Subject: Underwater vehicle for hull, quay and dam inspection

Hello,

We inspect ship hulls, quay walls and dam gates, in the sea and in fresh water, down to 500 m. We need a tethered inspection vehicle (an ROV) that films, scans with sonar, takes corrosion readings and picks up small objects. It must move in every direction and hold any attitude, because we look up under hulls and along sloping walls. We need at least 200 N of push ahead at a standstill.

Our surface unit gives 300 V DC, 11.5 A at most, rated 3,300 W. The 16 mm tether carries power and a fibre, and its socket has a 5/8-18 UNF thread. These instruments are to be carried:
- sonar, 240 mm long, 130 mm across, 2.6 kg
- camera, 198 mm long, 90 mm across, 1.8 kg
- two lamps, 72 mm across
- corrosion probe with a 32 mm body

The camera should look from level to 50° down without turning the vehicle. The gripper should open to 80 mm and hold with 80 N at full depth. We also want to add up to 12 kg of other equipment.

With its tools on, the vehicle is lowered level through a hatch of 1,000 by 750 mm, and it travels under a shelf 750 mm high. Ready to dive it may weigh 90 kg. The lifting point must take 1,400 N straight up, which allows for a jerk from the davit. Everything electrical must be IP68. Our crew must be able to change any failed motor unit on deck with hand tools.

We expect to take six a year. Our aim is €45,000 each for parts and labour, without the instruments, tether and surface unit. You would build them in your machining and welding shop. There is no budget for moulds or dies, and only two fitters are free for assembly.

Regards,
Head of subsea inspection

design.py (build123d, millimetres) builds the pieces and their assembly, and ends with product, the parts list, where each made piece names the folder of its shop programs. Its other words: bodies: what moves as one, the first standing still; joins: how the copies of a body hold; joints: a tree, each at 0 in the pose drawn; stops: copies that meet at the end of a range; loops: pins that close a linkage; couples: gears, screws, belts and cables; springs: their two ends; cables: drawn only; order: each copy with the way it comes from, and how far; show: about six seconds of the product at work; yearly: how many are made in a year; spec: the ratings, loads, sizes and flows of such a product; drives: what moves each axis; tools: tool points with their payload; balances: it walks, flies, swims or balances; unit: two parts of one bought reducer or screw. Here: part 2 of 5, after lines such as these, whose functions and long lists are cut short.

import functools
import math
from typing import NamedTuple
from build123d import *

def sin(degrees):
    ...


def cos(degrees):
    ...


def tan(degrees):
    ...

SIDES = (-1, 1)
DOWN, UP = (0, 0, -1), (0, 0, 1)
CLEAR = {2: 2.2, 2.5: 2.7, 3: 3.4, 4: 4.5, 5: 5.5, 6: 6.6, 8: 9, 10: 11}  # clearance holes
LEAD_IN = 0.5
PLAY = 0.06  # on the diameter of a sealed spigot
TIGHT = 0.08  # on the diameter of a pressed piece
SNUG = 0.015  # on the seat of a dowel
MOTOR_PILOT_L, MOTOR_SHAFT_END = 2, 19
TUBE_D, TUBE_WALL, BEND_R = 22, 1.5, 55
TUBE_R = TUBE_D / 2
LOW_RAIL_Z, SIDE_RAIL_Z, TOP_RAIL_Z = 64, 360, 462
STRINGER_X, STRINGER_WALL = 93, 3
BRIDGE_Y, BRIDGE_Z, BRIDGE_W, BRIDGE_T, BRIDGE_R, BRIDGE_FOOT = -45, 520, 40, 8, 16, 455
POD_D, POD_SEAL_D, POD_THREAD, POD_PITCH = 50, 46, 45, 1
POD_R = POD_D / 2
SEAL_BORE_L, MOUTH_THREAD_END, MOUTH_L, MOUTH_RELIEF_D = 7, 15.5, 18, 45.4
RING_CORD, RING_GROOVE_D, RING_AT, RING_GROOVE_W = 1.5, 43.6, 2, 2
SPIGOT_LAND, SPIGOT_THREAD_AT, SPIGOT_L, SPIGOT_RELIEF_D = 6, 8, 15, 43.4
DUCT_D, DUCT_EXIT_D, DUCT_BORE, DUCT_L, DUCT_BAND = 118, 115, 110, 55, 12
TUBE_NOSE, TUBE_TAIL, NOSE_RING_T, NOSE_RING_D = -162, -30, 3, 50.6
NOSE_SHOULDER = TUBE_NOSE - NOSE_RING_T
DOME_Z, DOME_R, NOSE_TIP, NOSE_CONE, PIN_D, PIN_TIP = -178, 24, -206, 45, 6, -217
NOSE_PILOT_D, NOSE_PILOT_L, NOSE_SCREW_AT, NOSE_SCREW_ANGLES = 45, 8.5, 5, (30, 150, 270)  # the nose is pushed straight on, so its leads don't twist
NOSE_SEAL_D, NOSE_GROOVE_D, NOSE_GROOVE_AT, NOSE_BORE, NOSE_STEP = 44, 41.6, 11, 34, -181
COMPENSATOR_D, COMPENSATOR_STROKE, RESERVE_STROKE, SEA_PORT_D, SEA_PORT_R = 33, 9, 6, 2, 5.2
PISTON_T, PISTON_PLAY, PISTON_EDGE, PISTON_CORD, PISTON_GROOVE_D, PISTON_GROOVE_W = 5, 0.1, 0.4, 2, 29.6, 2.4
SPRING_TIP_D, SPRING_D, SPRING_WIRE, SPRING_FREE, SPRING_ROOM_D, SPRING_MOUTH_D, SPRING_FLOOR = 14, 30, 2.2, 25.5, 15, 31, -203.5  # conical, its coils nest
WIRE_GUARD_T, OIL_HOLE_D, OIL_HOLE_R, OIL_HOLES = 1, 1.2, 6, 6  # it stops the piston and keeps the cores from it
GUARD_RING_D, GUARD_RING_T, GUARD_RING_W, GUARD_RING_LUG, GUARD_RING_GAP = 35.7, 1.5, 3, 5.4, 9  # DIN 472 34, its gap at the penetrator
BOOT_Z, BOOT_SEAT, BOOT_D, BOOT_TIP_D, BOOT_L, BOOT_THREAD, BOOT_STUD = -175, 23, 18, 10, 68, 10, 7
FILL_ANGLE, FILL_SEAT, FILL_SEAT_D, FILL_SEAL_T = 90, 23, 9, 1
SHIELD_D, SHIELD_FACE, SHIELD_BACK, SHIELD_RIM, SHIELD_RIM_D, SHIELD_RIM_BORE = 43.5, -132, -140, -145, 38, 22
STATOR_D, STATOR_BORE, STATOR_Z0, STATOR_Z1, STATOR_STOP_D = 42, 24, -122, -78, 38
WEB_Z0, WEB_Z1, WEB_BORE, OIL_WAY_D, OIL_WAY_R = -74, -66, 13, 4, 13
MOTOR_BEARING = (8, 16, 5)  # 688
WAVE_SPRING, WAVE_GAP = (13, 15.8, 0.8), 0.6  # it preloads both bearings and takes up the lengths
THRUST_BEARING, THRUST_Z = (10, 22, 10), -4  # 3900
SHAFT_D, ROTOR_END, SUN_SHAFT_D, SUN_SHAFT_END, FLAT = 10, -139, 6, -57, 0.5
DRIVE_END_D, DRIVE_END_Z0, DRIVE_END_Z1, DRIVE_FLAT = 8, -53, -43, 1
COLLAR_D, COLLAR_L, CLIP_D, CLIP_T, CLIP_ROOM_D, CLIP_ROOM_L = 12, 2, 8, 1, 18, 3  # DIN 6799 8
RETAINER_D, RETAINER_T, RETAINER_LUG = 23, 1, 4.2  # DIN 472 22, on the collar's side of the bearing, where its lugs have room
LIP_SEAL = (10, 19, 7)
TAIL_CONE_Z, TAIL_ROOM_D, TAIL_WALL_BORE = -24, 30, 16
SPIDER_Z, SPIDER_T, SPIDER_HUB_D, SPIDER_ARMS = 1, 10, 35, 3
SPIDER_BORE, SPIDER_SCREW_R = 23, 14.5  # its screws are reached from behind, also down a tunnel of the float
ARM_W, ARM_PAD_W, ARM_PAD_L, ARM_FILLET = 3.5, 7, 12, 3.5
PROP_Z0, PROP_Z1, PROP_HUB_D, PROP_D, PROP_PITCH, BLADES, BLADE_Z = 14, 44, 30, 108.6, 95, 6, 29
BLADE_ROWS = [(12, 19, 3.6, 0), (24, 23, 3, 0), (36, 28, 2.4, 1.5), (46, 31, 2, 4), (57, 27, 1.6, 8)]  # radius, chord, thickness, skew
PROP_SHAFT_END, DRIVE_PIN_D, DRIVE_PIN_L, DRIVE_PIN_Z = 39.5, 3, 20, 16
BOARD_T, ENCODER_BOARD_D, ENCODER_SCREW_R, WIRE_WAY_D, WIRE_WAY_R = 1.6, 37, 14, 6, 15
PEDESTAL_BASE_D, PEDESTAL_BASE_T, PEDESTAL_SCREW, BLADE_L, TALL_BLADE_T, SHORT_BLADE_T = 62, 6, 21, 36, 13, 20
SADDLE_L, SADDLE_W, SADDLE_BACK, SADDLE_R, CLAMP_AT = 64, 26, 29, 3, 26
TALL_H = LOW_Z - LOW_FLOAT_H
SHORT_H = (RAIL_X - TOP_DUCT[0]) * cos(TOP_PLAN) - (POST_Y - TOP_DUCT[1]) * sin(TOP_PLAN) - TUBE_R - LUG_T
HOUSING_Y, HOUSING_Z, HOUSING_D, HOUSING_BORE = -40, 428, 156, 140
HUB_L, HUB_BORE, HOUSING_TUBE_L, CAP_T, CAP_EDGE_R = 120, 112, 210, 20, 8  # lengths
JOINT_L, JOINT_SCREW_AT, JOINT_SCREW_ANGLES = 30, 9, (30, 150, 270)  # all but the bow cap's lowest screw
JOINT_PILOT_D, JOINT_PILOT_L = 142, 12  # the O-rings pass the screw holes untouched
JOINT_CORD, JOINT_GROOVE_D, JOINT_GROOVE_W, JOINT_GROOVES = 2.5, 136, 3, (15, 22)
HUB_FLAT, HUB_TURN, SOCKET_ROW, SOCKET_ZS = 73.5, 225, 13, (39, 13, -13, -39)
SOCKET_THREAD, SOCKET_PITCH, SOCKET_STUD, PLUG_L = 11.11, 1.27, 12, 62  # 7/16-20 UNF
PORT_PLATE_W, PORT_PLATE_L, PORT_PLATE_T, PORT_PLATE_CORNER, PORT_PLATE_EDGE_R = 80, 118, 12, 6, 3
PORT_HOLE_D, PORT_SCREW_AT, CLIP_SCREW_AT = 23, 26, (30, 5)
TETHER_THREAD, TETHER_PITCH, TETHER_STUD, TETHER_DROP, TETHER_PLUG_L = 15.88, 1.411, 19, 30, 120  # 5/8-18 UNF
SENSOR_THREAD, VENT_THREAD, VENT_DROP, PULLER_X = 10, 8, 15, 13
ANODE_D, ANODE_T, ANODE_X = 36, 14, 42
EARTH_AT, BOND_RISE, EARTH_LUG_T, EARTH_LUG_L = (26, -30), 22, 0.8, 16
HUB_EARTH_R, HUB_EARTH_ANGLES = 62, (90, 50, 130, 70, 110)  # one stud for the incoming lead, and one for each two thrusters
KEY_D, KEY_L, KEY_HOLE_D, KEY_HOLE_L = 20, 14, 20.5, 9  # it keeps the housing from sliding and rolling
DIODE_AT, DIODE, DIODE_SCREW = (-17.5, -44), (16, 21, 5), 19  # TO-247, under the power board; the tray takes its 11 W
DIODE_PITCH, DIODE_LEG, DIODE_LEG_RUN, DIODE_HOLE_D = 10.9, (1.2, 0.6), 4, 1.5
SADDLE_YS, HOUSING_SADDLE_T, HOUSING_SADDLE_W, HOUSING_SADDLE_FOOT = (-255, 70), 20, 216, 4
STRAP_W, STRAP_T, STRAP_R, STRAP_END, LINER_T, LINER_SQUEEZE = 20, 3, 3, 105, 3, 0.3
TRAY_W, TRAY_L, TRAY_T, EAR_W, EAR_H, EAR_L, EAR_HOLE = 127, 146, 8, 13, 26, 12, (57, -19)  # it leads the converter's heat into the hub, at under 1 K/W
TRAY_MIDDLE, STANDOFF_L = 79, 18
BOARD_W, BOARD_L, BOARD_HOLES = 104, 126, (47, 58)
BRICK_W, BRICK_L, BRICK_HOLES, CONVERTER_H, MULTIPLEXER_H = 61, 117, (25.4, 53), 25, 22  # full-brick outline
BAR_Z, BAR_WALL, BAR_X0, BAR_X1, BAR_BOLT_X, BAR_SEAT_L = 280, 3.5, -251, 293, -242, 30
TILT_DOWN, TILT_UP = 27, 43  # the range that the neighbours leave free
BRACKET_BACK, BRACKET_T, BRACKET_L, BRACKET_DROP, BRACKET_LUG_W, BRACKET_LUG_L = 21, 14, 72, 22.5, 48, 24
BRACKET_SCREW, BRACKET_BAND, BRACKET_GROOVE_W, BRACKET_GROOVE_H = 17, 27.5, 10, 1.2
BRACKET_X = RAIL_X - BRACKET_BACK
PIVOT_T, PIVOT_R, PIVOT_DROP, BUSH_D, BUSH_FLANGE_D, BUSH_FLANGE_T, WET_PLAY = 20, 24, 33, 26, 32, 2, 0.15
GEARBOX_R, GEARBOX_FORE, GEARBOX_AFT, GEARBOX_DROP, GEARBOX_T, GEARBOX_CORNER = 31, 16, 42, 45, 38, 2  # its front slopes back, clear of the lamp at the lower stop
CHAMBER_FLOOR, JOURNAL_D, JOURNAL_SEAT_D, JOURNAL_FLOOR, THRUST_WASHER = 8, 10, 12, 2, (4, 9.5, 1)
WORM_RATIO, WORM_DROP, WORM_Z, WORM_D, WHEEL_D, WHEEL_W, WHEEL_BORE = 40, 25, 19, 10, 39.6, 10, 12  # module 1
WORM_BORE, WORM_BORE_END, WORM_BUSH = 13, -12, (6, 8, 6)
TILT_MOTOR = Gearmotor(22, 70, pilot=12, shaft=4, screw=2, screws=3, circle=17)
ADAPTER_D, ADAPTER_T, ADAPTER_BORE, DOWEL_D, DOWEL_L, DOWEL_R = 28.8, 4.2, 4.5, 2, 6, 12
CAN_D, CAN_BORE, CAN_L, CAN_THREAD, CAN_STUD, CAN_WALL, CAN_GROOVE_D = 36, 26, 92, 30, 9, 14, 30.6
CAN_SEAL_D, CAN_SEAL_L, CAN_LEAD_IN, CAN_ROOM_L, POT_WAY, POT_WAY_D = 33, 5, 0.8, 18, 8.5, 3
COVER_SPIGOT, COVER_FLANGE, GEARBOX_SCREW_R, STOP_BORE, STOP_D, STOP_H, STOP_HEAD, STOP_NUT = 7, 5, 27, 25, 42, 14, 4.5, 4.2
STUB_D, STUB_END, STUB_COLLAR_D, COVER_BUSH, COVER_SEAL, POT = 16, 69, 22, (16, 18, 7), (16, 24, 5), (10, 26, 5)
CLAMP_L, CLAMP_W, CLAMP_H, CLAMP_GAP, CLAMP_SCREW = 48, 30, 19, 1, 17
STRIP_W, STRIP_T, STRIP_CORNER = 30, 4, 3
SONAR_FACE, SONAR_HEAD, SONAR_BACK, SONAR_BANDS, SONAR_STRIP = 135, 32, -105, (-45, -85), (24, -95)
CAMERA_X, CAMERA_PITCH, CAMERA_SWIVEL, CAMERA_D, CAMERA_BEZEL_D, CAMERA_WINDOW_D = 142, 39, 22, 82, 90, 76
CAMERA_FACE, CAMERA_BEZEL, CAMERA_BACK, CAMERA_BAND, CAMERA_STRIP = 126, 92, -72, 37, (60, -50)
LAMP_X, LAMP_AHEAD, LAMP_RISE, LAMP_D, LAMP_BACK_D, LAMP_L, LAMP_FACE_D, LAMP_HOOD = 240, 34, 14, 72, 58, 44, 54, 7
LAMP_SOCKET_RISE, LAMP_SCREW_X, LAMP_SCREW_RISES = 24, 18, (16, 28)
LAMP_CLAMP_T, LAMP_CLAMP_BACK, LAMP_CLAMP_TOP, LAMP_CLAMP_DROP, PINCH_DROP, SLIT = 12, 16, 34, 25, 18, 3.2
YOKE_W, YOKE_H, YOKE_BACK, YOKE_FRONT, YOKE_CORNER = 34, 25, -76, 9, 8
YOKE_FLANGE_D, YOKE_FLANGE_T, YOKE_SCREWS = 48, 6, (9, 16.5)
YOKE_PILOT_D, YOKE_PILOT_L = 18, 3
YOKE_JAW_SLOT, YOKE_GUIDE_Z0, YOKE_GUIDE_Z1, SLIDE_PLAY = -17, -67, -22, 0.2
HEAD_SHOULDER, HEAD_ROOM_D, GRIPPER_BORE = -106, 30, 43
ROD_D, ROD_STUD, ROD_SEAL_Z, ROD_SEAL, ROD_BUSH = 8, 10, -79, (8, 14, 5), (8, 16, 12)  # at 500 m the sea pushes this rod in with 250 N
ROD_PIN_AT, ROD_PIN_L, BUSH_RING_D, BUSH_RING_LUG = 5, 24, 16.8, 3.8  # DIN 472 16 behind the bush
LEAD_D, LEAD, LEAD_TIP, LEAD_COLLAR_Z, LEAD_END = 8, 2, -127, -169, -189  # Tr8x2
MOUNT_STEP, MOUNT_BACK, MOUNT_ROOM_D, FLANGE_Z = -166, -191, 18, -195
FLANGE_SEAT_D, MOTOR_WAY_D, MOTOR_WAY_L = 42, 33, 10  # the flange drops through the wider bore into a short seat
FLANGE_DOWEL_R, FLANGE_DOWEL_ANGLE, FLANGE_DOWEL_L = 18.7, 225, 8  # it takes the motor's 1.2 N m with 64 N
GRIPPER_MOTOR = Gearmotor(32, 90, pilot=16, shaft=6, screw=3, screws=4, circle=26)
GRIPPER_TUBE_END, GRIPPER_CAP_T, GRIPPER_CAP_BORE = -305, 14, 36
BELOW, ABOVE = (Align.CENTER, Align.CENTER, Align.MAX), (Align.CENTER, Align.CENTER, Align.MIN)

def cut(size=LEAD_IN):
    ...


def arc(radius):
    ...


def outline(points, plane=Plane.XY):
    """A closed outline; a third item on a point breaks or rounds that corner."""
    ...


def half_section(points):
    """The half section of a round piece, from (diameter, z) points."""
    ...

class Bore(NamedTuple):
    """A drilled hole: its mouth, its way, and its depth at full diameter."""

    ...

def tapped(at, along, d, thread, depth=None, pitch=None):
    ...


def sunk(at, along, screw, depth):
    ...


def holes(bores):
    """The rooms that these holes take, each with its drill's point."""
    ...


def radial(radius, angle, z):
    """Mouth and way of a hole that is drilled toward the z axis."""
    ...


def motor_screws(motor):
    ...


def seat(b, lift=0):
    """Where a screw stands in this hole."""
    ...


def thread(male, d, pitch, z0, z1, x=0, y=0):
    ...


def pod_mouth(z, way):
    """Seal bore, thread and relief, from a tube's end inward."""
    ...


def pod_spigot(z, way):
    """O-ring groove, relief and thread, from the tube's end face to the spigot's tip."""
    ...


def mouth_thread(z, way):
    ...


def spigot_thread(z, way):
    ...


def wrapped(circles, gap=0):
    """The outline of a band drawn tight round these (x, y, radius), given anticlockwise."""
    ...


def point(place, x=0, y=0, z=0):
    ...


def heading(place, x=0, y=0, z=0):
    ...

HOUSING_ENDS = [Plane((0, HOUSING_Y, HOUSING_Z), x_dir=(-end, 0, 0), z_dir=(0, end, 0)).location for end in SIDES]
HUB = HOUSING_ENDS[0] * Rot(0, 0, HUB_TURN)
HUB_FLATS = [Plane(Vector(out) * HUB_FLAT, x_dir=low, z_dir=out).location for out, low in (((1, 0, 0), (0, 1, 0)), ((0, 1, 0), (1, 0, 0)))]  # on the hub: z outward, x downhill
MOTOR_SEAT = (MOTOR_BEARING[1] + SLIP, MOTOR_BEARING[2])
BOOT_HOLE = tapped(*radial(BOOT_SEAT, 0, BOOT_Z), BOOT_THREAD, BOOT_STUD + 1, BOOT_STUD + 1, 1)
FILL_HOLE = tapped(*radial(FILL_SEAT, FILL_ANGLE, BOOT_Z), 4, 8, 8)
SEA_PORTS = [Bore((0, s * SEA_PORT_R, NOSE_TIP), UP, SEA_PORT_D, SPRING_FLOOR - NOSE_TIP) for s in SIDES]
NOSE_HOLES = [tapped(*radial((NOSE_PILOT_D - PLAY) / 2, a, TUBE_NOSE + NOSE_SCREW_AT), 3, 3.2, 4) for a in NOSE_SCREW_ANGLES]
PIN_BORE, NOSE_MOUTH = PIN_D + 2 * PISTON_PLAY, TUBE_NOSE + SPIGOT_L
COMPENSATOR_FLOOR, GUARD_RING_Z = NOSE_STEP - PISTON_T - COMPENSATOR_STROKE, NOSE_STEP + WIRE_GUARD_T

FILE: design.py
def make_nose_cap():
    pilot, land, groove = NOSE_PILOT_D - PLAY, NOSE_SEAL_D - PLAY, TUBE_NOSE + NOSE_GROOVE_AT
    corner, ring_end = DOME_Z - POD_R * tan(NOSE_CONE / 2), GUARD_RING_Z + GUARD_RING_T + 0.1
    with BuildPart() as part:
        revolve(half_section([(0, NOSE_TIP), (POD_D - 2 * (corner - NOSE_TIP) * tan(NOSE_CONE), NOSE_TIP), (POD_D, corner, arc(DOME_R)), (POD_D, NOSE_SHOULDER), (pilot, NOSE_SHOULDER),
                              (pilot, TUBE_NOSE + NOSE_PILOT_L, cut(0.3)), (land, TUBE_NOSE + NOSE_PILOT_L), (land, groove), (NOSE_GROOVE_D, groove),
                              (NOSE_GROOVE_D, groove + RING_GROOVE_W), (land, groove + RING_GROOVE_W), (land, NOSE_MOUTH, cut()), (0, NOSE_MOUTH)]))
        revolve(half_section([(0, NOSE_TIP), (PIN_BORE, NOSE_TIP), (PIN_BORE, SPRING_FLOOR), (SPRING_ROOM_D, SPRING_FLOOR), (SPRING_MOUTH_D, COMPENSATOR_FLOOR),
                              (COMPENSATOR_D, COMPENSATOR_FLOOR), (COMPENSATOR_D, NOSE_STEP + SLIDE_PLAY - 1), (NOSE_BORE, NOSE_STEP + SLIDE_PLAY), (NOSE_BORE, GUARD_RING_Z), (GUARD_RING_D, GUARD_RING_Z),
                              (GUARD_RING_D, ring_end), (NOSE_BORE, ring_end), (NOSE_BORE, NOSE_MOUTH - LEAD_IN),
                              (NOSE_BORE + 2 * LEAD_IN, NOSE_MOUTH), (0, NOSE_MOUTH)]), mode=Mode.SUBTRACT)
        for port, d in ((BOOT_HOLE, BOOT_D), (FILL_HOLE, FILL_SEAT_D)):
            with Locations(seat(port)):
                Cylinder(d / 2, POD_R, align=ABOVE, mode=Mode.SUBTRACT)
        add(holes([BOOT_HOLE, FILL_HOLE, *SEA_PORTS, *NOSE_HOLES]), mode=Mode.SUBTRACT)
    return part.part


PISTON_Z = NOSE_STEP - RESERVE_STROKE - PISTON_T
PIN_HOLE = Bore(*radial(PIN_D / 2, 90, NOSE_TIP - 1), 2, PIN_D)  # a wire through it holds the piston while the pod is filled


def make_compensator():
    """The piston as filled, under vacuum. Its pin shows the oil level; a ledge in the nose ends its way outward, and the wire guard its way inward."""
    d, groove = COMPENSATOR_D - 2 * PISTON_PLAY, PISTON_Z + (PISTON_T - PISTON_GROOVE_W) / 2
    with BuildPart() as part:
        revolve(half_section([(0, PIN_TIP), (PIN_D, PIN_TIP), (PIN_D, PISTON_Z), (d, PISTON_Z, cut(PISTON_EDGE)), (d, groove), (PISTON_GROOVE_D, groove),
                              (PISTON_GROOVE_D, groove + PISTON_GROOVE_W), (d, groove + PISTON_GROOVE_W), (d, PISTON_Z + PISTON_T), (0, PISTON_Z + PISTON_T)]))
        add(holes([PIN_HOLE]), mode=Mode.SUBTRACT)
    return part.part


def make_wire_guard():
    """Its holes pass the oil, and are finer than a core."""
    with BuildPart() as part:
        Cylinder((NOSE_BORE - SLIDE_PLAY) / 2, WIRE_GUARD_T, align=ABOVE)
        with PolarLocations(OIL_HOLE_R, OIL_HOLES):
            Hole(OIL_HOLE_D / 2)
    return part.part


def make_nose_ring():
    with BuildPart() as part:
        revolve(half_section([(NOSE_PILOT_D + PLAY, NOSE_SHOULDER), (NOSE_RING_D, NOSE_SHOULDER), (NOSE_RING_D, TUBE_NOSE, cut(0.3)), (NOSE_PILOT_D + PLAY, TUBE_NOSE, cut(0.3))]))
    return part.part


SHIELD_FLOOR = SHIELD_FACE - MOTOR_BEARING[2] - WAVE_GAP
SHIELD_HOLES = [*(tapped((s * ENCODER_SCREW_R, 0, SHIELD_RIM), UP, 2.5, 6) for s in SIDES), Bore((0, WIRE_WAY_R, SHIELD_FACE), DOWN, WIRE_WAY_D, SHIELD_FACE - SHIELD_RIM)]


def make_end_shield():
    seat_d = MOTOR_SEAT[0]
    with BuildPart() as part:
        revolve(half_section([(seat_d, SHIELD_FACE, cut(0.3)), (SHIELD_D + TIGHT, SHIELD_FACE, cut(0.3)), (SHIELD_D + TIGHT, SHIELD_BACK), (SHIELD_RIM_D, SHIELD_BACK),
                              (SHIELD_RIM_D, SHIELD_RIM), (SHIELD_RIM_BORE, SHIELD_RIM), (SHIELD_RIM_BORE, SHIELD_BACK), (WEB_BORE, SHIELD_BACK),
                              (WEB_BORE, SHIELD_FLOOR), (seat_d, SHIELD_FLOOR)]))
        add(holes(SHIELD_HOLES), mode=Mode.SUBTRACT)
    return part.part


def shaft_flat(d, depth, z0, z1):
    with BuildPart() as part:
        with Locations((d / 2 - depth, 0, min(z0, z1))):
            Box(d, 2 * d, abs(z1 - z0), align=(Align.MIN, Align.CENTER, Align.MIN))
    return part.part


def make_rotor_shaft():
    journal = MOTOR_BEARING[0]
    with BuildPart() as part:
        revolve(half_section([(0, ROTOR_END), (journal, ROTOR_END, cut(0.3)), (journal, SHIELD_FACE), (SHAFT_D, SHIELD_FACE, cut(0.3)), (SHAFT_D, WEB_Z0),
                              (journal, WEB_Z0), (journal, WEB_Z1 - 1, cut(0.3)), (SUN_SHAFT_D, WEB_Z1 - 1), (SUN_SHAFT_D, SUN_SHAFT_END, cut(0.3)), (0, SUN_SHAFT_END)]))
        add(shaft_flat(SUN_SHAFT_D, FLAT, WEB_Z1, SUN_SHAFT_END), mode=Mode.SUBTRACT)
    return part.part


THRUST_FRONT, SPIDER_END = THRUST_Z - THRUST_BEARING[2], SPIDER_Z + SPIDER_T
ARM_ANGLES, ARM_TIP = [k * 360 / SPIDER_ARMS for k in range(SPIDER_ARMS)], (DUCT_BORE - PLAY) / 2
TAIL_THREADS = [spigot_thread(TUBE_TAIL, -1)]
TAIL_HOLES = [tapped((SPIDER_SCREW_R * cos(a), SPIDER_SCREW_R * sin(a), SPIDER_Z), DOWN, 3, 7) for a in ARM_ANGLES]


def make_tail_housing():
    seat_d, (_, seal_d, seal_l) = THRUST_BEARING[1], LIP_SEAL
    groove = THRUST_FRONT - RETAINER_T - 0.1
    with BuildPart() as part:
        revolve(half_section([
            (POD_SEAL_D - PLAY, TUBE_TAIL), *pod_spigot(TUBE_TAIL, -1), (TAIL_ROOM_D, TUBE_TAIL - SPIGOT_L), (TAIL_ROOM_D, TAIL_CONE_Z),
            (seat_d, TAIL_CONE_Z, cut()), (seat_d, groove), (RETAINER_D, groove), (RETAINER_D, THRUST_FRONT), (seat_d, THRUST_FRONT), (seat_d, THRUST_Z),
            (CLIP_ROOM_D, THRUST_Z), (CLIP_ROOM_D, THRUST_Z + CLIP_ROOM_L), (TAIL_WALL_BORE, THRUST_Z + CLIP_ROOM_L),
            (TAIL_WALL_BORE, SPIDER_END - seal_l), (seal_d, SPIDER_END - seal_l), (seal_d, SPIDER_END, cut()),
            (SPIDER_BORE - PLAY, SPIDER_END, cut()), (SPIDER_BORE - PLAY, SPIDER_Z), (SPIDER_HUB_D, SPIDER_Z), (POD_D, TAIL_CONE_Z, arc(20)), (POD_D, TUBE_TAIL)]))
        add(holes(TAIL_HOLES), mode=Mode.SUBTRACT)
    return part.part


DRIVE_PIN_HOLE = Bore(*radial(SHAFT_D / 2, 0, DRIVE_PIN_Z), DRIVE_PIN_D, SHAFT_D, reamed=True)
PROP_SCREW_HOLE = tapped((0, 0, PROP_SHAFT_END), DOWN, 5, 13)
TRACK_START, TRACK_D = THRUST_Z + CLIP_T + 0.05, SHAFT_D - PLAY


def make_propeller_shaft():
    with BuildPart() as part:
        revolve(half_section([
            (0, DRIVE_END_Z0), (DRIVE_END_D, DRIVE_END_Z0, cut()), (DRIVE_END_D, DRIVE_END_Z1), (SHAFT_D, DRIVE_END_Z1, cut()), (SHAFT_D, THRUST_FRONT - COLLAR_L),
            (COLLAR_D, THRUST_FRONT - COLLAR_L), (COLLAR_D, THRUST_FRONT), (SHAFT_D, THRUST_FRONT), (SHAFT_D, THRUST_Z), (CLIP_D, THRUST_Z), (CLIP_D, TRACK_START),
            (TRACK_D, TRACK_START), (TRACK_D, PROP_SHAFT_END, cut()), (0, PROP_SHAFT_END)]))
        with PolarLocations(0, 2):
            add(shaft_flat(DRIVE_END_D, DRIVE_FLAT, DRIVE_END_Z0, DRIVE_END_Z1 - 1), mode=Mode.SUBTRACT)
        add(holes([DRIVE_PIN_HOLE, PROP_SCREW_HOLE]), mode=Mode.SUBTRACT)
    return part.part


SPIDER_HOLES = [tapped(*radial(ARM_TIP, a, SPIDER_Z + SPIDER_T / 2), 3, 7) for a in ARM_ANGLES]
DUCT_HOLES = [sunk(*radial(DUCT_D / 2, a, SPIDER_Z + SPIDER_T / 2), 3, (DUCT_D - DUCT_BORE) / 2 + 1) for a in ARM_ANGLES]
SPIDER_SCREW_HOLES = [Bore((*b.at[:2], SPIDER_END), DOWN, CLEAR[3], SPIDER_T) for b in TAIL_HOLES]


def spider_plan():
    pad = ARM_TIP - ARM_PAD_L
    half = [(0, ARM_W / 2), (pad - 6, ARM_W / 2, arc(10)), (pad, ARM_PAD_W / 2), (DUCT_D, ARM_PAD_W / 2)]
    arm = outline(half + [(x, -y, *rest) for x, y, *rest in half[::-1]])
    with BuildSketch() as sketch:
        Circle(SPIDER_HUB_D / 2)
        with PolarLocations(0, SPIDER_ARMS):
            add(arm)
        Circle(ARM_TIP, mode=Mode.INTERSECT)
        fillet([v for v in sketch.vertices() if abs(Vector(v).length - SPIDER_HUB_D / 2) < 0.01], ARM_FILLET)
    return sketch.sketch


def make_spider():
    with BuildPart() as part:
        extrude(Plane.XY.offset(SPIDER_Z) * spider_plan(), SPIDER_T)
        Hole(SPIDER_BORE / 2)
        add(holes(SPIDER_HOLES + SPIDER_SCREW_HOLES), mode=Mode.SUBTRACT)
    return part.part


def make_duct():
    with BuildPart() as part:
        revolve(half_section([(DUCT_BORE, 0, arc(1.5)), (DUCT_D, 0, arc(1.5)), (DUCT_D, DUCT_BAND), (DUCT_EXIT_D, DUCT_L, cut()), (DUCT_BORE, DUCT_L, cut())]))
        add(holes(DUCT_HOLES), mode=Mode.SUBTRACT)
    return part.part


def blade(hand):
    with BuildPart() as part:
        for radius, chord, thickness, skew in BLADE_ROWS:
            angle = math.degrees(math.atan2(PROP_PITCH, 2 * math.pi * radius))
            with BuildSketch(Plane.YZ.offset(radius)):
                with Locations((hand * skew * cos(angle), BLADE_Z + skew * sin(angle))):
                    SlotOverall(chord, thickness, rotation=hand * angle)
        loft()
        Cylinder(PROP_D / 2, DUCT_L, align=ABOVE, mode=Mode.INTERSECT)
    return part.part


def propeller(hand):
    bore, floor = SHAFT_D + 0.3, PROP_SHAFT_END + 0.5
    with BuildPart() as part:
        revolve(half_section([(0, PROP_Z0), (PROP_HUB_D, PROP_Z0, cut(1)), (PROP_HUB_D, PROP_Z1, arc(7)), (0, PROP_Z1)]))
        with PolarLocations(0, BLADES):
            add(blade(hand))
        revolve(half_section([(0, PROP_Z0), (bore + 1, PROP_Z0), (bore, PROP_Z0 + LEAD_IN), (bore, floor), (CLEAR[5], floor), (CLEAR[5], PROP_Z1), (0, PROP_Z1)]), mode=Mode.SUBTRACT)
        with Locations((0, 0, DRIVE_PIN_Z + DRIVE_PIN_D / 2)):
            Box(DRIVE_PIN_L + 1, DRIVE_PIN_D + 0.3, DRIVE_PIN_Z, align=BELOW, mode=Mode.SUBTRACT)
    return part.part


def make_right_propeller():
    return propeller(1)


def make_left_propeller():
    return propeller(-1)


PEDESTAL_HOLES = [Bore((s * PEDESTAL_SCREW, 0, PEDESTAL_BASE_T), DOWN, CLEAR[6], PEDESTAL_BASE_T) for s in SIDES]


def pedestal(height, thickness):
    """Its base lies on z = 0; the pod lies along y at this height."""
    back = height - SADDLE_BACK
    with BuildPart() as part:
        Cylinder(PEDESTAL_BASE_D / 2, PEDESTAL_BASE_T, align=ABOVE)
        fillet(part.edges().sort_by(Axis.Z)[-1], 1.5)
        with BuildSketch(Plane.XY.offset(PEDESTAL_BASE_T)):
            SlotOverall(BLADE_L, thickness, rotation=90)
        extrude(amount=back - PEDESTAL_BASE_T)
        fillet([e for e in part.edges().filter_by_position(Axis.Z, PEDESTAL_BASE_T - 0.01, PEDESTAL_BASE_T + 0.01) if e.length < PEDESTAL_BASE_D], 3)
        half = SADDLE_W / 2
        extrude(outline([(-half, back, arc(SADDLE_R)), (half, back, arc(SADDLE_R)), (half, height), (-half, height)], Plane.XZ), SADDLE_L / 2, both=True)
        with Locations((0, 0, height)):
            Cylinder(POD_R, SADDLE_L, rotation=(90, 0, 0), mode=Mode.SUBTRACT)
        add(holes(PEDESTAL_HOLES), mode=Mode.SUBTRACT)
    return part.part


def make_tall_pedestal():
    return pedestal(TALL_H, TALL_BLADE_T)


def make_short_pedestal():
    return pedestal(SHORT_H, SHORT_BLADE_T)


def make_encoder_board():
    with BuildPart() as part:
        with BuildSketch():
            Circle(ENCODER_BOARD_D / 2)
            with Locations((0, WIRE_WAY_R + WIRE_WAY_D)):
                SlotCenterToCenter(2 * WIRE_WAY_D, WIRE_WAY_D, rotation=90, mode=Mode.SUBTRACT)
            with GridLocations(2 * ENCODER_SCREW_R, 0, 2, 1):
                Circle(CLEAR[2.5] / 2, mode=Mode.SUBTRACT)
        extrude(amount=BOARD_T)
    return part.part


# ---------------------------------------------------------------- electronics housing

def joint_spigot(z, way):
    """From the shoulder to the tip, over the pilot and two O-ring grooves."""
    pilot, land = JOINT_PILOT_D - PLAY, HOUSING_BORE - PLAY
    grooves = [(d, z + way * (at + step)) for at in JOINT_GROOVES for d, step in ((land, 0), (JOINT_GROOVE_D, 0), (JOINT_GROOVE_D, JOINT_GROOVE_W), (land, JOINT_GROOVE_W))]
    return [(pilot, z), (pilot, z + way * JOINT_PILOT_L, cut()), (land, z + way * JOINT_PILOT_L), *grooves, (land, z + way * JOINT_L, cut(1))]


def joint_mouth(z, way):
    """From the tube's end, over the pilot's bore and a lead-in for the O-rings."""
    return [(JOINT_PILOT_D, z, cut(1)), (JOINT_PILOT_D, z + way * (JOINT_PILOT_L + 0.3)), (HOUSING_BORE, z + way * (JOINT_GROOVES[0] - 0.2))]


def joint_holes(z, angles):
    return [tapped(*radial((JOINT_PILOT_D - PLAY) / 2, a, z), 4, 6.5) for a in angles]


def in_hub(place, x, y, z):
    return tuple(point(HUB.inverse() * place, x, y, z))


HUB_END = HUB_L / 2 + JOINT_L
SOCKET_HOLES = [*(tapped((HUB_FLAT, -row * SOCKET_ROW, z), (-1, 0, 0), SOCKET_THREAD, 14, 20, SOCKET_PITCH) for row in (1, -1) for z in SOCKET_ZS),
                *(tapped((-row * SOCKET_ROW, HUB_FLAT, z), (0, -1, 0), SOCKET_THREAD, 14, 20, SOCKET_PITCH) for row in (1, -1) for z in SOCKET_ZS)]
HUB_HOLES = [*(b for end in SIDES for b in joint_holes(end * (HUB_L / 2 + JOINT_SCREW_AT), [a - HUB_TURN for a in JOINT_SCREW_ANGLES])),
             *(tapped(in_hub(place, s * EAR_HOLE[0], EAR_HOLE[1], HUB_END), (0, 0, end), 4, 10) for end, place in zip(SIDES, HOUSING_ENDS) for s in SIDES),
             *(tapped(in_hub(HOUSING_ENDS[1], HUB_EARTH_R * cos(a), HUB_EARTH_R * sin(a), HUB_END), UP, 4, 7) for a in HUB_EARTH_ANGLES),
             *(tapped(tuple(point(flat, y=s * PORT_SCREW_AT)), tuple(heading(flat, z=-1)), 4, 9) for flat in HUB_FLATS for s in SIDES),
             Bore(*radial(HOUSING_D / 2, 90 - HUB_TURN, HOUSING_Y - BRIDGE_Y), KEY_HOLE_D, KEY_HOLE_L)]


def make_hub():
    with BuildPart() as part:
        revolve(half_section([(HOUSING_D, HUB_L / 2, cut()), *joint_spigot(HUB_L / 2, 1), (HUB_BORE, HUB_END, cut()),
                              (HUB_BORE, -HUB_END, cut()), *joint_spigot(-HUB_L / 2, -1)[::-1], (HOUSING_D, -HUB_L / 2, cut())]))
        with PolarLocations(HUB_FLAT, 2, 0, 180):
            Box(HOUSING_D, HOUSING_D, HUB_L, align=(Align.MIN, Align.CENTER, Align.CENTER), mode=Mode.SUBTRACT)
        add(holes(SOCKET_HOLES + HUB_HOLES), mode=Mode.SUBTRACT)
    return part.part


PORT_PLATE_HOLES = [sunk((0, s * PORT_SCREW_AT, PORT_PLATE_T), DOWN, 4, PORT_PLATE_T) for s in SIDES]
CLIP_HOLES = [tapped((CLIP_SCREW_AT[0], s * PORT_PLATE_L / 2, CLIP_SCREW_AT[1]), (0, -s, 0), 5, 11) for s in SIDES]
PORT_PLACES = [(row * SOCKET_ROW, z) for row in SIDES for z in SOCKET_ZS]


def port_plate_plan():
    with BuildSketch() as sketch:
        RectangleRounded(PORT_PLATE_W, PORT_PLATE_L, PORT_PLATE_CORNER)
    return sketch.sketch


def make_port_plate():
    """It guards the necks of the hub's sockets; the screws in its ends take cable clips."""
    with BuildPart() as part:
        extrude(port_plate_plan(), PORT_PLATE_T)
        fillet(part.edges().group_by(Axis.Z)[-1], PORT_PLATE_EDGE_R)
        with Locations(*PORT_PLACES):
            Hole(PORT_HOLE_D / 2)
        add(holes(PORT_PLATE_HOLES + CLIP_HOLES), mode=Mode.SUBTRACT)
    return part.part


HOUSING_TUBE_HOLES = [Bore(*radial(HOUSING_D / 2, a, z), CLEAR[4], (HOUSING_D - HOUSING_BORE) / 2 + 1) for z in (JOINT_SCREW_AT, HOUSING_TUBE_L - JOINT_SCREW_AT) for a in JOINT_SCREW_ANGLES]


def make_housing_tube():
    """The seats of its screws are masked in anodising, so that they bond it to the hub, the caps and the anodes."""
    with BuildPart() as part:
        revolve(half_section([*joint_mouth(0, 1)[::-1], (HOUSING_D, 0, cut()), (HOUSING_D, HOUSING_TUBE_L, cut()), *joint_mouth(HOUSING_TUBE_L, -1)]))
        add(holes(HOUSING_TUBE_HOLES), mode=Mode.SUBTRACT)
    return part.part


CAP_HOLES = joint_holes(-JOINT_SCREW_AT, JOINT_SCREW_ANGLES)
SENSOR_HOLE = tapped((0, 0, 0), UP, SENSOR_THREAD, 12, 14, 1)
VENT_HOLE = tapped((0, -VENT_DROP, CAP_T), DOWN, VENT_THREAD, 10, CAP_T, 1)

TETHER_HOLE = tapped((0, -TETHER_DROP, CAP_T), DOWN, TETHER_THREAD, CAP_T, CAP_T, TETHER_PITCH)
EARTH_HOLES = [*(tapped((s * EARTH_AT[0], EARTH_AT[1], 0), UP, 4, 7) for s in (1, -1)), tapped((0, BOND_RISE, CAP_T), DOWN, 4, 7)]
ANODE_HOLES = [tapped((s * ANODE_X, 0, CAP_T), DOWN, 6, 10) for s in SIDES]
SENSOR_WAY = Bore((0, 0, CAP_T), DOWN, 6, CAP_T / 2)
BOW_CAP_HOLES = [VENT_HOLE, *(tapped((s * PULLER_X, 0, CAP_T), DOWN, 6, 8) for s in SIDES)]


def end_cap(bores):
    """Its shoulder lies on z = 0."""
    with BuildPart() as part:
        revolve(half_section([(0, CAP_T), (HOUSING_D, CAP_T, arc(CAP_EDGE_R)), (HOUSING_D, 0, cut()), *joint_spigot(0, -1), (HUB_BORE, -JOINT_L, cut()), (HUB_BORE, 0, arc(3)), (0, 0)]))
        add(holes(CAP_HOLES + bores), mode=Mode.SUBTRACT)
    return part.part


def make_bow_cap():
    return end_cap([SENSOR_HOLE, SENSOR_WAY, *BOW_CAP_HOLES])


def make_stern_cap():
    return end_cap([TETHER_HOLE, *EARTH_HOLES, *ANODE_HOLES])


KEY_SCREW_HOLE = sunk((0, 0, KEY_L), DOWN, 6, KEY_L)


def make_housing_key():
    with BuildPart() as part:
        revolve(half_section([(0, 0), (KEY_D, 0), (KEY_D, KEY_L, cut(1)), (0, KEY_L)]))
        add(holes([KEY_SCREW_HOLE]), mode=Mode.SUBTRACT)
    return part.part


STRINGER_RISE = TOP_RAIL_Z - HOUSING_Z
HOUSING_SADDLE_HOLES = [tapped((s * STRINGER_X, STRINGER_RISE + TUBE_R - 1, 0), (0, 1, 0), 6, 24) for s in SIDES]


def housing_saddle_plan():
    half, foot, top = HOUSING_SADDLE_W / 2, STRINGER_RISE + HOUSING_SADDLE_FOOT, BRIDGE_Z - HOUSING_Z - 1
    with BuildSketch() as sketch:
        add(outline([(-half, foot), (half, foot), (half, top, arc(8)), (-half, top, arc(8))]))
        Circle(HOUSING_D / 2, mode=Mode.SUBTRACT)
        with Locations(*[(s * STRINGER_X, STRINGER_RISE) for s in SIDES]):
            Circle(TUBE_R, mode=Mode.SUBTRACT)
    return sketch.sketch


def make_housing_saddle():
    with BuildPart() as part:
        extrude(housing_saddle_plan(), HOUSING_SADDLE_T / 2, both=True)
        add(holes(HOUSING_SADDLE_HOLES), mode=Mode.SUBTRACT)
    return part.part


STRAP_BORE_R, STRAP_TOP = HOUSING_D / 2 + LINER_T - LINER_SQUEEZE, STRINGER_RISE - TUBE_R
STRAP_HOLES = [Bore((s * STRINGER_X, STRAP_TOP - STRAP_T, 0), (0, 1, 0), CLEAR[6], STRAP_T) for s in SIDES]


def make_housing_strap():
    inner, outer, under = STRAP_BORE_R, STRAP_BORE_R + STRAP_T, STRAP_TOP - STRAP_T
    leg = [(inner, 0), (outer, 0), (outer, under, arc(STRAP_R)), (STRAP_END, under), (STRAP_END, STRAP_TOP), (inner, STRAP_TOP, arc(STRAP_R + STRAP_T))]
    with BuildPart() as part:
        with BuildSketch():
            Circle(outer)
            Circle(inner, mode=Mode.SUBTRACT)
            split(bisect_by=Plane.XZ)
            for s in SIDES:
                add(outline([(s * x, *rest) for x, *rest in leg]))
        extrude(amount=STRAP_W / 2, both=True)
        add(holes(STRAP_HOLES), mode=Mode.SUBTRACT)
    return part.part


def make_strap_liner():
    with BuildPart() as part:
        with BuildSketch():
            Circle(STRAP_BORE_R)
            Circle(STRAP_BORE_R - LINER_T, mode=Mode.SUBTRACT)
            split(bisect_by=Plane.XZ)
        extrude(amount=STRAP_W / 2, both=True)
    return part.part


def grid(half_sizes, middle=0):
    return [(s * half_sizes[0], middle + k * half_sizes[1]) for k in SIDES for s in SIDES]


STANDOFF_D = 4.2
EAR_HOLES = [Bore((s * EAR_HOLE[0], EAR_HOLE[1], 0), UP, CLEAR[4], EAR_L) for s in SIDES]
STANDOFF_HOLES = [Bore((x, 0, z), (0, -1, 0), STANDOFF_D, TRAY_T, reamed=True) for x, z in grid(BOARD_HOLES, TRAY_MIDDLE)]
BRICK_SCREW_HOLES = [Bore((x, 0, z), (0, -1, 0), CLEAR[3], TRAY_T) for x, z in grid(BRICK_HOLES, TRAY_MIDDLE)]
DIODE_TAP = tapped((DIODE_AT[0], 0, TRAY_MIDDLE - DIODE_AT[1] - DIODE_SCREW), (0, -1, 0), 3, TRAY_T, TRAY_T)


def make_tray():
    """Its top face lies on y = 0, its ears on z = 0."""
    under = (Align.CENTER, Align.MAX, Align.MIN)
    with BuildPart() as part:
        Box(TRAY_W, TRAY_T, TRAY_L, align=under)
        with GridLocations(TRAY_W - EAR_W, 0, 2, 1):
            Box(EAR_W, EAR_H, EAR_L, align=under)
        add(holes(EAR_HOLES + STANDOFF_HOLES + BRICK_SCREW_HOLES + [DIODE_TAP]), mode=Mode.SUBTRACT)
    return part.part


def tray_board():
    with BuildPart() as part:
        with BuildSketch():
            Rectangle(BOARD_W, BOARD_L)
            with Locations(*grid(BOARD_HOLES)):
                Circle(1.6, mode=Mode.SUBTRACT)
        extrude(amount=BOARD_T)
    return part.part


def make_control_board():
    return tray_board()


def make_power_board():
    with BuildPart() as part:
        add(tray_board())
        with Locations(DIODE_AT), GridLocations(DIODE_PITCH, 0, 2, 1):
            Hole(DIODE_HOLE_D / 2)
    return part.part


# ---------------------------------------------------------------- crossbar

BAR_HOLE = Bore((TUBE_R, 0, BAR_BOLT_X), (-1, 0, 0), 5.1, TUBE_D)
BAR_SEAT = Bore((0, 0, BAR_X0), UP, STUB_D, BAR_SEAT_L, reamed=True)


def make_crossbar():
    with BuildPart() as part:
        with BuildSketch(Plane.XY.offset(BAR_X0)):
            Circle(TUBE_R)
            Circle(TUBE_R - BAR_WALL, mode=Mode.SUBTRACT)
        extrude(amount=BAR_X1 - BAR_X0)
        add(holes([BAR_SEAT, BAR_HOLE]), mode=Mode.SUBTRACT)
    return part.part


BRACKET_HOLES = [Bore((s * BRACKET_SCREW, 0, BRACKET_T), DOWN, CLEAR[5], BRACKET_T) for s in SIDES]


def bracket_plan():
    quarter = [(BRACKET_LUG_W / 2, BRACKET_LUG_L / 2, arc(4)), (TUBE_R, BRACKET_LUG_L / 2, arc(5.5)), (TUBE_R, BRACKET_L / 2, arc(2))]
    half = quarter + [(-x, *rest) for x, *rest in quarter[::-1]]
    return outline(half + [(x, -y, *rest) for x, y, *rest in half[::-1]])


def make_post_bracket():
    """Its inner face lies on z = 0, the post along y."""
    with BuildPart() as part:
        extrude(bracket_plan(), BRACKET_T)
        with Locations((0, 0, BRACKET_BACK)):
            Cylinder(TUBE_R, BRACKET_L, rotation=(90, 0, 0), mode=Mode.SUBTRACT)
        with GridLocations(0, 2 * BRACKET_BAND, 1, 2):
            Box(BRACKET_LUG_W, BRACKET_GROOVE_W, BRACKET_GROOVE_H, align=ABOVE, mode=Mode.SUBTRACT)
        add(holes(BRACKET_HOLES), mode=Mode.SUBTRACT)
    return part.part


BRACKET_TAPS = [tapped((s * BRACKET_SCREW, -BRACKET_DROP, 0), UP, 5, 7, 9) for s in SIDES]


BUSH_BORE, BUSH_RECESS_D = TUBE_D + 2 * WET_PLAY, BUSH_FLANGE_D + 1


def pivot_plan():
    return wrapped([(0, 0, PIVOT_R), (4 - PIVOT_R, 4 - PIVOT_DROP, 4), (PIVOT_R - 4, 4 - PIVOT_DROP, 4)])


def make_pivot_block():
    with BuildPart() as part:
        extrude(pivot_plan(), PIVOT_T)
        revolve(half_section([(0, 0), (BUSH_RECESS_D, 0), (BUSH_RECESS_D, BUSH_FLANGE_T), (BUSH_D + 2 * LEAD_IN, BUSH_FLANGE_T), (BUSH_D, BUSH_FLANGE_T + LEAD_IN),
                              (BUSH_D, PIVOT_T), (0, PIVOT_T)]), mode=Mode.SUBTRACT)
        add(holes(BRACKET_TAPS), mode=Mode.SUBTRACT)
    return part.part


def make_pivot_bush():
    """Its flange is shut in between the block and the bracket."""
    with BuildPart() as part:
        revolve(half_section([(BUSH_BORE, SLIDE_PLAY), (BUSH_FLANGE_D, SLIDE_PLAY), (BUSH_FLANGE_D, BUSH_FLANGE_T), (BUSH_D + TIGHT, BUSH_FLANGE_T),
                              (BUSH_D + TIGHT, PIVOT_T, cut()), (BUSH_BORE, PIVOT_T, cut())]))
    return part.part


GEARBOX_TAPS = [tapped((GEARBOX_SCREW_R * cos(a), GEARBOX_SCREW_R * sin(a), GEARBOX_T), DOWN, 3, 6) for a in range(45, 360, 90)]
CAN_FLOOR = GEARBOX_AFT - CAN_ROOM_L
POT_WAY_HOLE = Bore((CAN_FLOOR, POT_WAY - WORM_DROP, WORM_Z - POT_WAY), (-1, 0, 0), POT_WAY_D, 11)
CAN_TAP = tapped((GEARBOX_AFT - CAN_SEAL_L, -WORM_DROP, WORM_Z), (-1, 0, 0), CAN_THREAD, CAN_STUD + 2, CAN_ROOM_L - CAN_SEAL_L, 1)
DOWEL_HOLE = Bore((CAN_FLOOR, -WORM_DROP - DOWEL_R * cos(45), WORM_Z + DOWEL_R * sin(45)), (-1, 0, 0), CLEAR[DOWEL_D], 3)


def gearbox_plan():
    c = GEARBOX_CORNER
    return wrapped([(0, 0, GEARBOX_R), (c - GEARBOX_FORE, c - GEARBOX_DROP, c), (GEARBOX_AFT - c, c - GEARBOX_DROP, c), (GEARBOX_AFT - c, 0, c)])


def make_tilt_housing():
    with BuildPart() as part:
        extrude(gearbox_plan(), GEARBOX_T)
        revolve(half_section([(0, JOURNAL_FLOOR), (JOURNAL_SEAT_D, JOURNAL_FLOOR), (JOURNAL_SEAT_D, CHAMBER_FLOOR), (POD_SEAL_D, CHAMBER_FLOOR),
                              (POD_SEAL_D, GEARBOX_T - LEAD_IN), (POD_SEAL_D + 2 * LEAD_IN, GEARBOX_T), (0, GEARBOX_T)]), mode=Mode.SUBTRACT)
        with Locations(Pos(0, -WORM_DROP, WORM_Z) * Rot(0, 90, 0)):
            for d, z0, z1 in ((WORM_BUSH[1], WORM_BORE_END - WORM_BUSH[2] - 1, WORM_BORE_END), (WORM_BORE, WORM_BORE_END, CAN_FLOOR),
                              (CAN_THREAD - CAN_TAP.pitch, CAN_FLOOR, GEARBOX_AFT), (CAN_THREAD, CAN_TAP.at[0] - CAN_TAP.thread, GEARBOX_AFT),
                              (CAN_SEAL_D, GEARBOX_AFT - CAN_SEAL_L, GEARBOX_AFT)):
                with Locations((0, 0, z0)):
                    Cylinder(d / 2, z1 - z0, align=ABOVE, mode=Mode.SUBTRACT)
            with Locations((0, 0, GEARBOX_AFT)):
                Cone(CAN_SEAL_D / 2, CAN_SEAL_D / 2 + CAN_LEAD_IN, CAN_LEAD_IN, align=BELOW, mode=Mode.SUBTRACT)
        add(holes([*BRACKET_TAPS, *GEARBOX_TAPS, POT_WAY_HOLE, DOWEL_HOLE]), mode=Mode.SUBTRACT)
    return part.part


ADAPTER_HOLES = [*(sunk((*p, ADAPTER_T), DOWN, TILT_MOTOR.screw, ADAPTER_T) for p in motor_screws(TILT_MOTOR)),
                 Bore((-DOWEL_R, 0, ADAPTER_T), DOWN, DOWEL_D - SNUG, ADAPTER_T, reamed=True),
                 Bore((math.hypot(POT_WAY, POT_WAY), 0, ADAPTER_T), DOWN, POT_WAY_D - 0.5, ADAPTER_T)]


def make_motor_adapter():
    """The gearmotor lies on z = 0; the worm thrusts against the other face."""
    with BuildPart() as part:
        revolve(half_section([(TILT_MOTOR.pilot + PLAY, 0, cut(0.3)), (ADAPTER_D, 0), (ADAPTER_D, ADAPTER_T, cut(0.3)), (ADAPTER_BORE, ADAPTER_T),
                              (ADAPTER_BORE, MOTOR_PILOT_L + SLIDE_PLAY), (TILT_MOTOR.pilot + PLAY, MOTOR_PILOT_L + SLIDE_PLAY)]))
        add(holes(ADAPTER_HOLES), mode=Mode.SUBTRACT)
    return part.part


COVER_FACE, COVER_INSIDE = GEARBOX_T + COVER_FLANGE, GEARBOX_T - COVER_SPIGOT
TILT_COVER_HOLES = [sunk((*b.at[:2], COVER_FACE), DOWN, 3, COVER_FLANGE) for b in GEARBOX_TAPS]


def stop_plan():
    """The wedge that the cross bolt leaves free: its head and its nut meet the flanks just past the range."""
    first, last = 180 + TILT_DOWN, 360 - TILT_UP
    middle = (first + last) / 2
    apex = (Vector(cos(first), sin(first)) * STOP_NUT + Vector(cos(last), sin(last)) * STOP_HEAD) / sin(last - first)
    return outline([tuple(apex + Vector(cos(a), sin(a)) * reach)[:2] for a, reach in ((0, 0), (first, STOP_D / 2), (middle, STOP_D / 2), (last, STOP_D / 2))])


def make_tilt_cover():
    land, groove = POD_SEAL_D - PLAY, GEARBOX_T - RING_AT
    seal_floor = COVER_FACE - COVER_SEAL[2]
    with BuildPart() as part:
        revolve(half_section([(COVER_SEAL[1], COVER_FACE, cut(0.3)), (2 * GEARBOX_R, COVER_FACE), (2 * GEARBOX_R, GEARBOX_T), (land, GEARBOX_T), (land, groove),
                              (RING_GROOVE_D, groove), (RING_GROOVE_D, groove - RING_GROOVE_W), (land, groove - RING_GROOVE_W), (land, COVER_INSIDE, cut()),
                              (COVER_BUSH[1], COVER_INSIDE), (COVER_BUSH[1], seal_floor), (COVER_SEAL[1], seal_floor)]))
        with BuildSketch(Plane.XY.offset(COVER_FACE)):
            Circle(STOP_D / 2)
            Circle(STOP_BORE / 2, mode=Mode.SUBTRACT)
            add(stop_plan(), mode=Mode.INTERSECT)
        extrude(amount=STOP_H)
        add(holes(TILT_COVER_HOLES), mode=Mode.SUBTRACT)
    return part.part


WHEEL_Z0, WHEEL_Z1 = WORM_Z - WHEEL_W / 2, WORM_Z + WHEEL_W / 2
STUB_HOLE = Bore((STUB_D / 2, 0, BAR_BOLT_X + BRACKET_X), (-1, 0, 0), 5.1, STUB_D)


def make_tilt_shaft():
    journal, stub, collar, end = JOURNAL_D - PLAY, STUB_D - PLAY, COVER_INSIDE - SLIDE_PLAY, JOURNAL_FLOOR + THRUST_WASHER[2] + SLIDE_PLAY / 2
    with BuildPart() as part:
        revolve(half_section([(0, end), (journal, end, cut()), (journal, WHEEL_Z0 - LEAD_IN), (WHEEL_BORE, WHEEL_Z0 - LEAD_IN, cut()),
                              (WHEEL_BORE, WHEEL_Z1), (STUB_COLLAR_D, WHEEL_Z1), (STUB_COLLAR_D, collar), (stub, collar), (stub, STUB_END, cut(1)), (0, STUB_END)]))
        add(shaft_flat(WHEEL_BORE, DRIVE_FLAT - 0.2, WHEEL_Z0 - LEAD_IN, WHEEL_Z1 - 1), mode=Mode.SUBTRACT)
        add(holes([STUB_HOLE]), mode=Mode.SUBTRACT)
    return part.part


CAN_THREADS = [thread(True, CAN_THREAD, 1, -CAN_SEAL_L - CAN_STUD, -CAN_SEAL_L - 2), thread(False, SOCKET_THREAD, SOCKET_PITCH, CAN_L, CAN_L - CAN_WALL)]


def make_motor_can():
    """Its shoulder lies on z = 0."""
    land, tip = CAN_SEAL_D - PLAY, -CAN_SEAL_L - CAN_STUD
    with BuildPart() as part:
        revolve(half_section([(SOCKET_THREAD, CAN_L), (CAN_D, CAN_L, arc(3)), (CAN_D, 0), (land, 0), (land, -1.5), (CAN_GROOVE_D, -1.5), (CAN_GROOVE_D, -1.5 - RING_GROOVE_W),
                              (land, -1.5 - RING_GROOVE_W), (land, LEAD_IN - CAN_SEAL_L), (CAN_THREAD - 1.6, LEAD_IN - CAN_SEAL_L), (CAN_THREAD - 1.6, -CAN_SEAL_L - 2),
                              (CAN_THREAD, -CAN_SEAL_L - 2), (CAN_THREAD, tip, cut(0.7)), (CAN_BORE, tip), (CAN_BORE, CAN_L - CAN_WALL), (SOCKET_THREAD, CAN_L - CAN_WALL)]))
    return part.part


CLAMP_HOLES = [Bore((s * CLAMP_SCREW, CLAMP_H, 0), (0, -1, 0), CLEAR[4], CLAMP_H) for s in SIDES]
CLAMP_TAPS = [tapped(b.at, b.along, 4, CLAMP_H, CLAMP_H) for b in CLAMP_HOLES]


def clamp_plan():
    half = CLAMP_L / 2
    with BuildSketch() as sketch:
        add(outline([(-half, CLAMP_GAP / 2), (half, CLAMP_GAP / 2), (half, CLAMP_H, arc(2)), (-half, CLAMP_H, arc(2))]))
        Circle(TUBE_R, mode=Mode.SUBTRACT)
    return sketch.sketch


def clamp_half(bores):
    with BuildPart() as part:
        extrude(clamp_plan(), CLAMP_W / 2, both=True)
        add(holes(bores), mode=Mode.SUBTRACT)
    return part.part


def make_clamp_base():
    return clamp_half(CLAMP_HOLES)


def make_clamp_cap():
    return clamp_half(CLAMP_TAPS)


def strip_holes(swivel):
    return [sunk((s * CLAMP_SCREW * sin(swivel), -s * CLAMP_SCREW * cos(swivel), STRIP_T), DOWN, 4, STRIP_T) for s in SIDES]


def strip(ends, swivel):
    """The instrument lies on its top face, looking along -y."""
    with BuildPart() as part:
        with BuildSketch():
            with Locations((0, -sum(ends) / 2)):
                RectangleRounded(STRIP_W, ends[0] - ends[1], STRIP_CORNER)
        extrude(amount=STRIP_T)
        add(holes(strip_holes(swivel)), mode=Mode.SUBTRACT)
    return part.part


def make_sonar_strip():
    return strip(SONAR_STRIP, 0)


def make_camera_strip():
    return strip(CAMERA_STRIP, CAMERA_SWIVEL)


LAMP_CLAMP_HOLES = [*(Bore((LAMP_CLAMP_BACK, y, 0), (-1, 0, 0), CLEAR[4], LAMP_CLAMP_BACK + LAMP_AHEAD) for y in LAMP_SCREW_RISES),
                    Bore((LAMP_CLAMP_BACK, -PINCH_DROP, 0), (-1, 0, 0), CLEAR[4], LAMP_CLAMP_BACK - SLIT / 2),
                    tapped((-LAMP_CLAMP_BACK, -PINCH_DROP, 0), (1, 0, 0), 4, LAMP_CLAMP_BACK - SLIT / 2, LAMP_CLAMP_BACK - SLIT / 2)]


def lamp_clamp_plan():
    back = LAMP_CLAMP_BACK
    return outline([(back, -LAMP_CLAMP_DROP, arc(2)), (back, LAMP_CLAMP_TOP, arc(2)), (-LAMP_AHEAD, LAMP_CLAMP_TOP), (-LAMP_AHEAD, 0),
                    (-back, -TUBE_R + 1, arc(6)), (-back, -LAMP_CLAMP_DROP, arc(2))])


def make_lamp_clamp():
    with BuildPart() as part:
        with BuildSketch():
            add(lamp_clamp_plan())
            Circle(TUBE_R, mode=Mode.SUBTRACT)
            Rectangle(SLIT, LAMP_CLAMP_DROP, align=(Align.CENTER, Align.MAX), mode=Mode.SUBTRACT)
        extrude(amount=LAMP_CLAMP_T / 2, both=True)
        add(holes(LAMP_CLAMP_HOLES), mode=Mode.SUBTRACT)
    return part.part


# ---------------------------------------------------------------- gripper

GRIPPER_TUBE_THREADS = [mouth_thread(HEAD_SHOULDER, -1), mouth_thread(GRIPPER_TUBE_END, 1)]
FLANGE_DOWEL_AT = (FLANGE_DOWEL_R * cos(FLANGE_DOWEL_ANGLE), FLANGE_DOWEL_R * sin(FLANGE_DOWEL_ANGLE))
GRIPPER_TUBE_HOLE = Bore((*FLANGE_DOWEL_AT, FLANGE_Z), DOWN, CLEAR[DOWEL_D], FLANGE_DOWEL_L / 2 + 1)


def make_gripper_tube():
    with BuildPart() as part:
        revolve(half_section([(POD_D, GRIPPER_TUBE_END, cut(0.3)), (POD_D, HEAD_SHOULDER, cut(0.3)), *pod_mouth(HEAD_SHOULDER, -1),
                              (GRIPPER_BORE, HEAD_SHOULDER - MOUTH_L, cut(0.3)), (GRIPPER_BORE, MOUNT_BACK), (FLANGE_SEAT_D, MOUNT_BACK - 1), (FLANGE_SEAT_D, FLANGE_Z),
                              (MOTOR_WAY_D, FLANGE_Z, cut(0.3)), (MOTOR_WAY_D, FLANGE_Z - MOTOR_WAY_L), (STATOR_STOP_D, FLANGE_Z - MOTOR_WAY_L),
                              (STATOR_STOP_D, GRIPPER_TUBE_END + MOUTH_L + 3), (GRIPPER_BORE + 0.6, GRIPPER_TUBE_END + MOUTH_L), *pod_mouth(GRIPPER_TUBE_END, 1)[::-1]]))
        add(holes([GRIPPER_TUBE_HOLE]), mode=Mode.SUBTRACT)
    return part.part


HEAD_TIP = YOKE_BACK + YOKE_PILOT_L
HEAD_THREADS = [spigot_thread(HEAD_SHOULDER, -1)]
HEAD_HOLES = [tapped((x, y, YOKE_BACK), DOWN, 4, 9.5) for x, y in grid(YOKE_SCREWS)]
GLAND_Z = ROD_SEAL_Z - ROD_SEAL[2] - SLIDE_PLAY
ROD_BUSH_Z = GLAND_Z - ROD_BUSH[2]
HEAD_FLOOR = ROD_BUSH_Z - 4


def make_gripper_head():
    groove = ROD_BUSH_Z - RETAINER_T - 0.1
    with BuildPart() as part:
        revolve(half_section([
            (POD_SEAL_D - PLAY, HEAD_SHOULDER), *pod_spigot(HEAD_SHOULDER, -1), (HEAD_ROOM_D, HEAD_SHOULDER - SPIGOT_L), (HEAD_ROOM_D, HEAD_FLOOR),
            (ROD_BUSH[1], HEAD_FLOOR, cut()), (ROD_BUSH[1], groove), (BUSH_RING_D, groove), (BUSH_RING_D, ROD_BUSH_Z), (ROD_BUSH[1], ROD_BUSH_Z),
            (ROD_BUSH[1], GLAND_Z), (ROD_SEAL[1], GLAND_Z, cut(0.3)), (ROD_SEAL[1], ROD_SEAL_Z),
            (ROD_D + 0.5, ROD_SEAL_Z), (ROD_D + 0.5, HEAD_TIP), (YOKE_PILOT_D - PLAY, HEAD_TIP, cut()), (YOKE_PILOT_D - PLAY, YOKE_BACK),
            (POD_D, YOKE_BACK, cut(1)), (POD_D, HEAD_SHOULDER)]))
        add(holes(HEAD_HOLES), mode=Mode.SUBTRACT)
    return part.part


GRIPPER_BACK = GRIPPER_TUBE_END - GRIPPER_CAP_T
GRIPPER_CAP_THREADS = [spigot_thread(GRIPPER_TUBE_END, 1), thread(False, SOCKET_THREAD, SOCKET_PITCH, GRIPPER_BACK, GRIPPER_TUBE_END)]


def make_gripper_cap():
    with BuildPart() as part:
        revolve(half_section([(POD_SEAL_D - PLAY, GRIPPER_TUBE_END), *pod_spigot(GRIPPER_TUBE_END, 1), (GRIPPER_CAP_BORE, GRIPPER_TUBE_END + SPIGOT_L),
                              (GRIPPER_CAP_BORE, GRIPPER_TUBE_END), (SOCKET_THREAD, GRIPPER_TUBE_END), (SOCKET_THREAD, GRIPPER_BACK),
                              (POD_D, GRIPPER_BACK, arc(5)), (POD_D, GRIPPER_TUBE_END)]))
    return part.part


LEAD_BEARING_Z = LEAD_COLLAR_Z - THRUST_BEARING[2]
MOUNT_FRONT = HEAD_SHOULDER - SPIGOT_L - SLIDE_PLAY
FLANGE_HOLES = [sunk((*p, MOUNT_BACK), DOWN, GRIPPER_MOTOR.screw, MOUNT_BACK - FLANGE_Z) for p in motor_screws(GRIPPER_MOTOR)]
FLANGE_DOWEL_HOLE = Bore((*FLANGE_DOWEL_AT, MOUNT_BACK), DOWN, DOWEL_D - SNUG, MOUNT_BACK - FLANGE_Z, reamed=True)
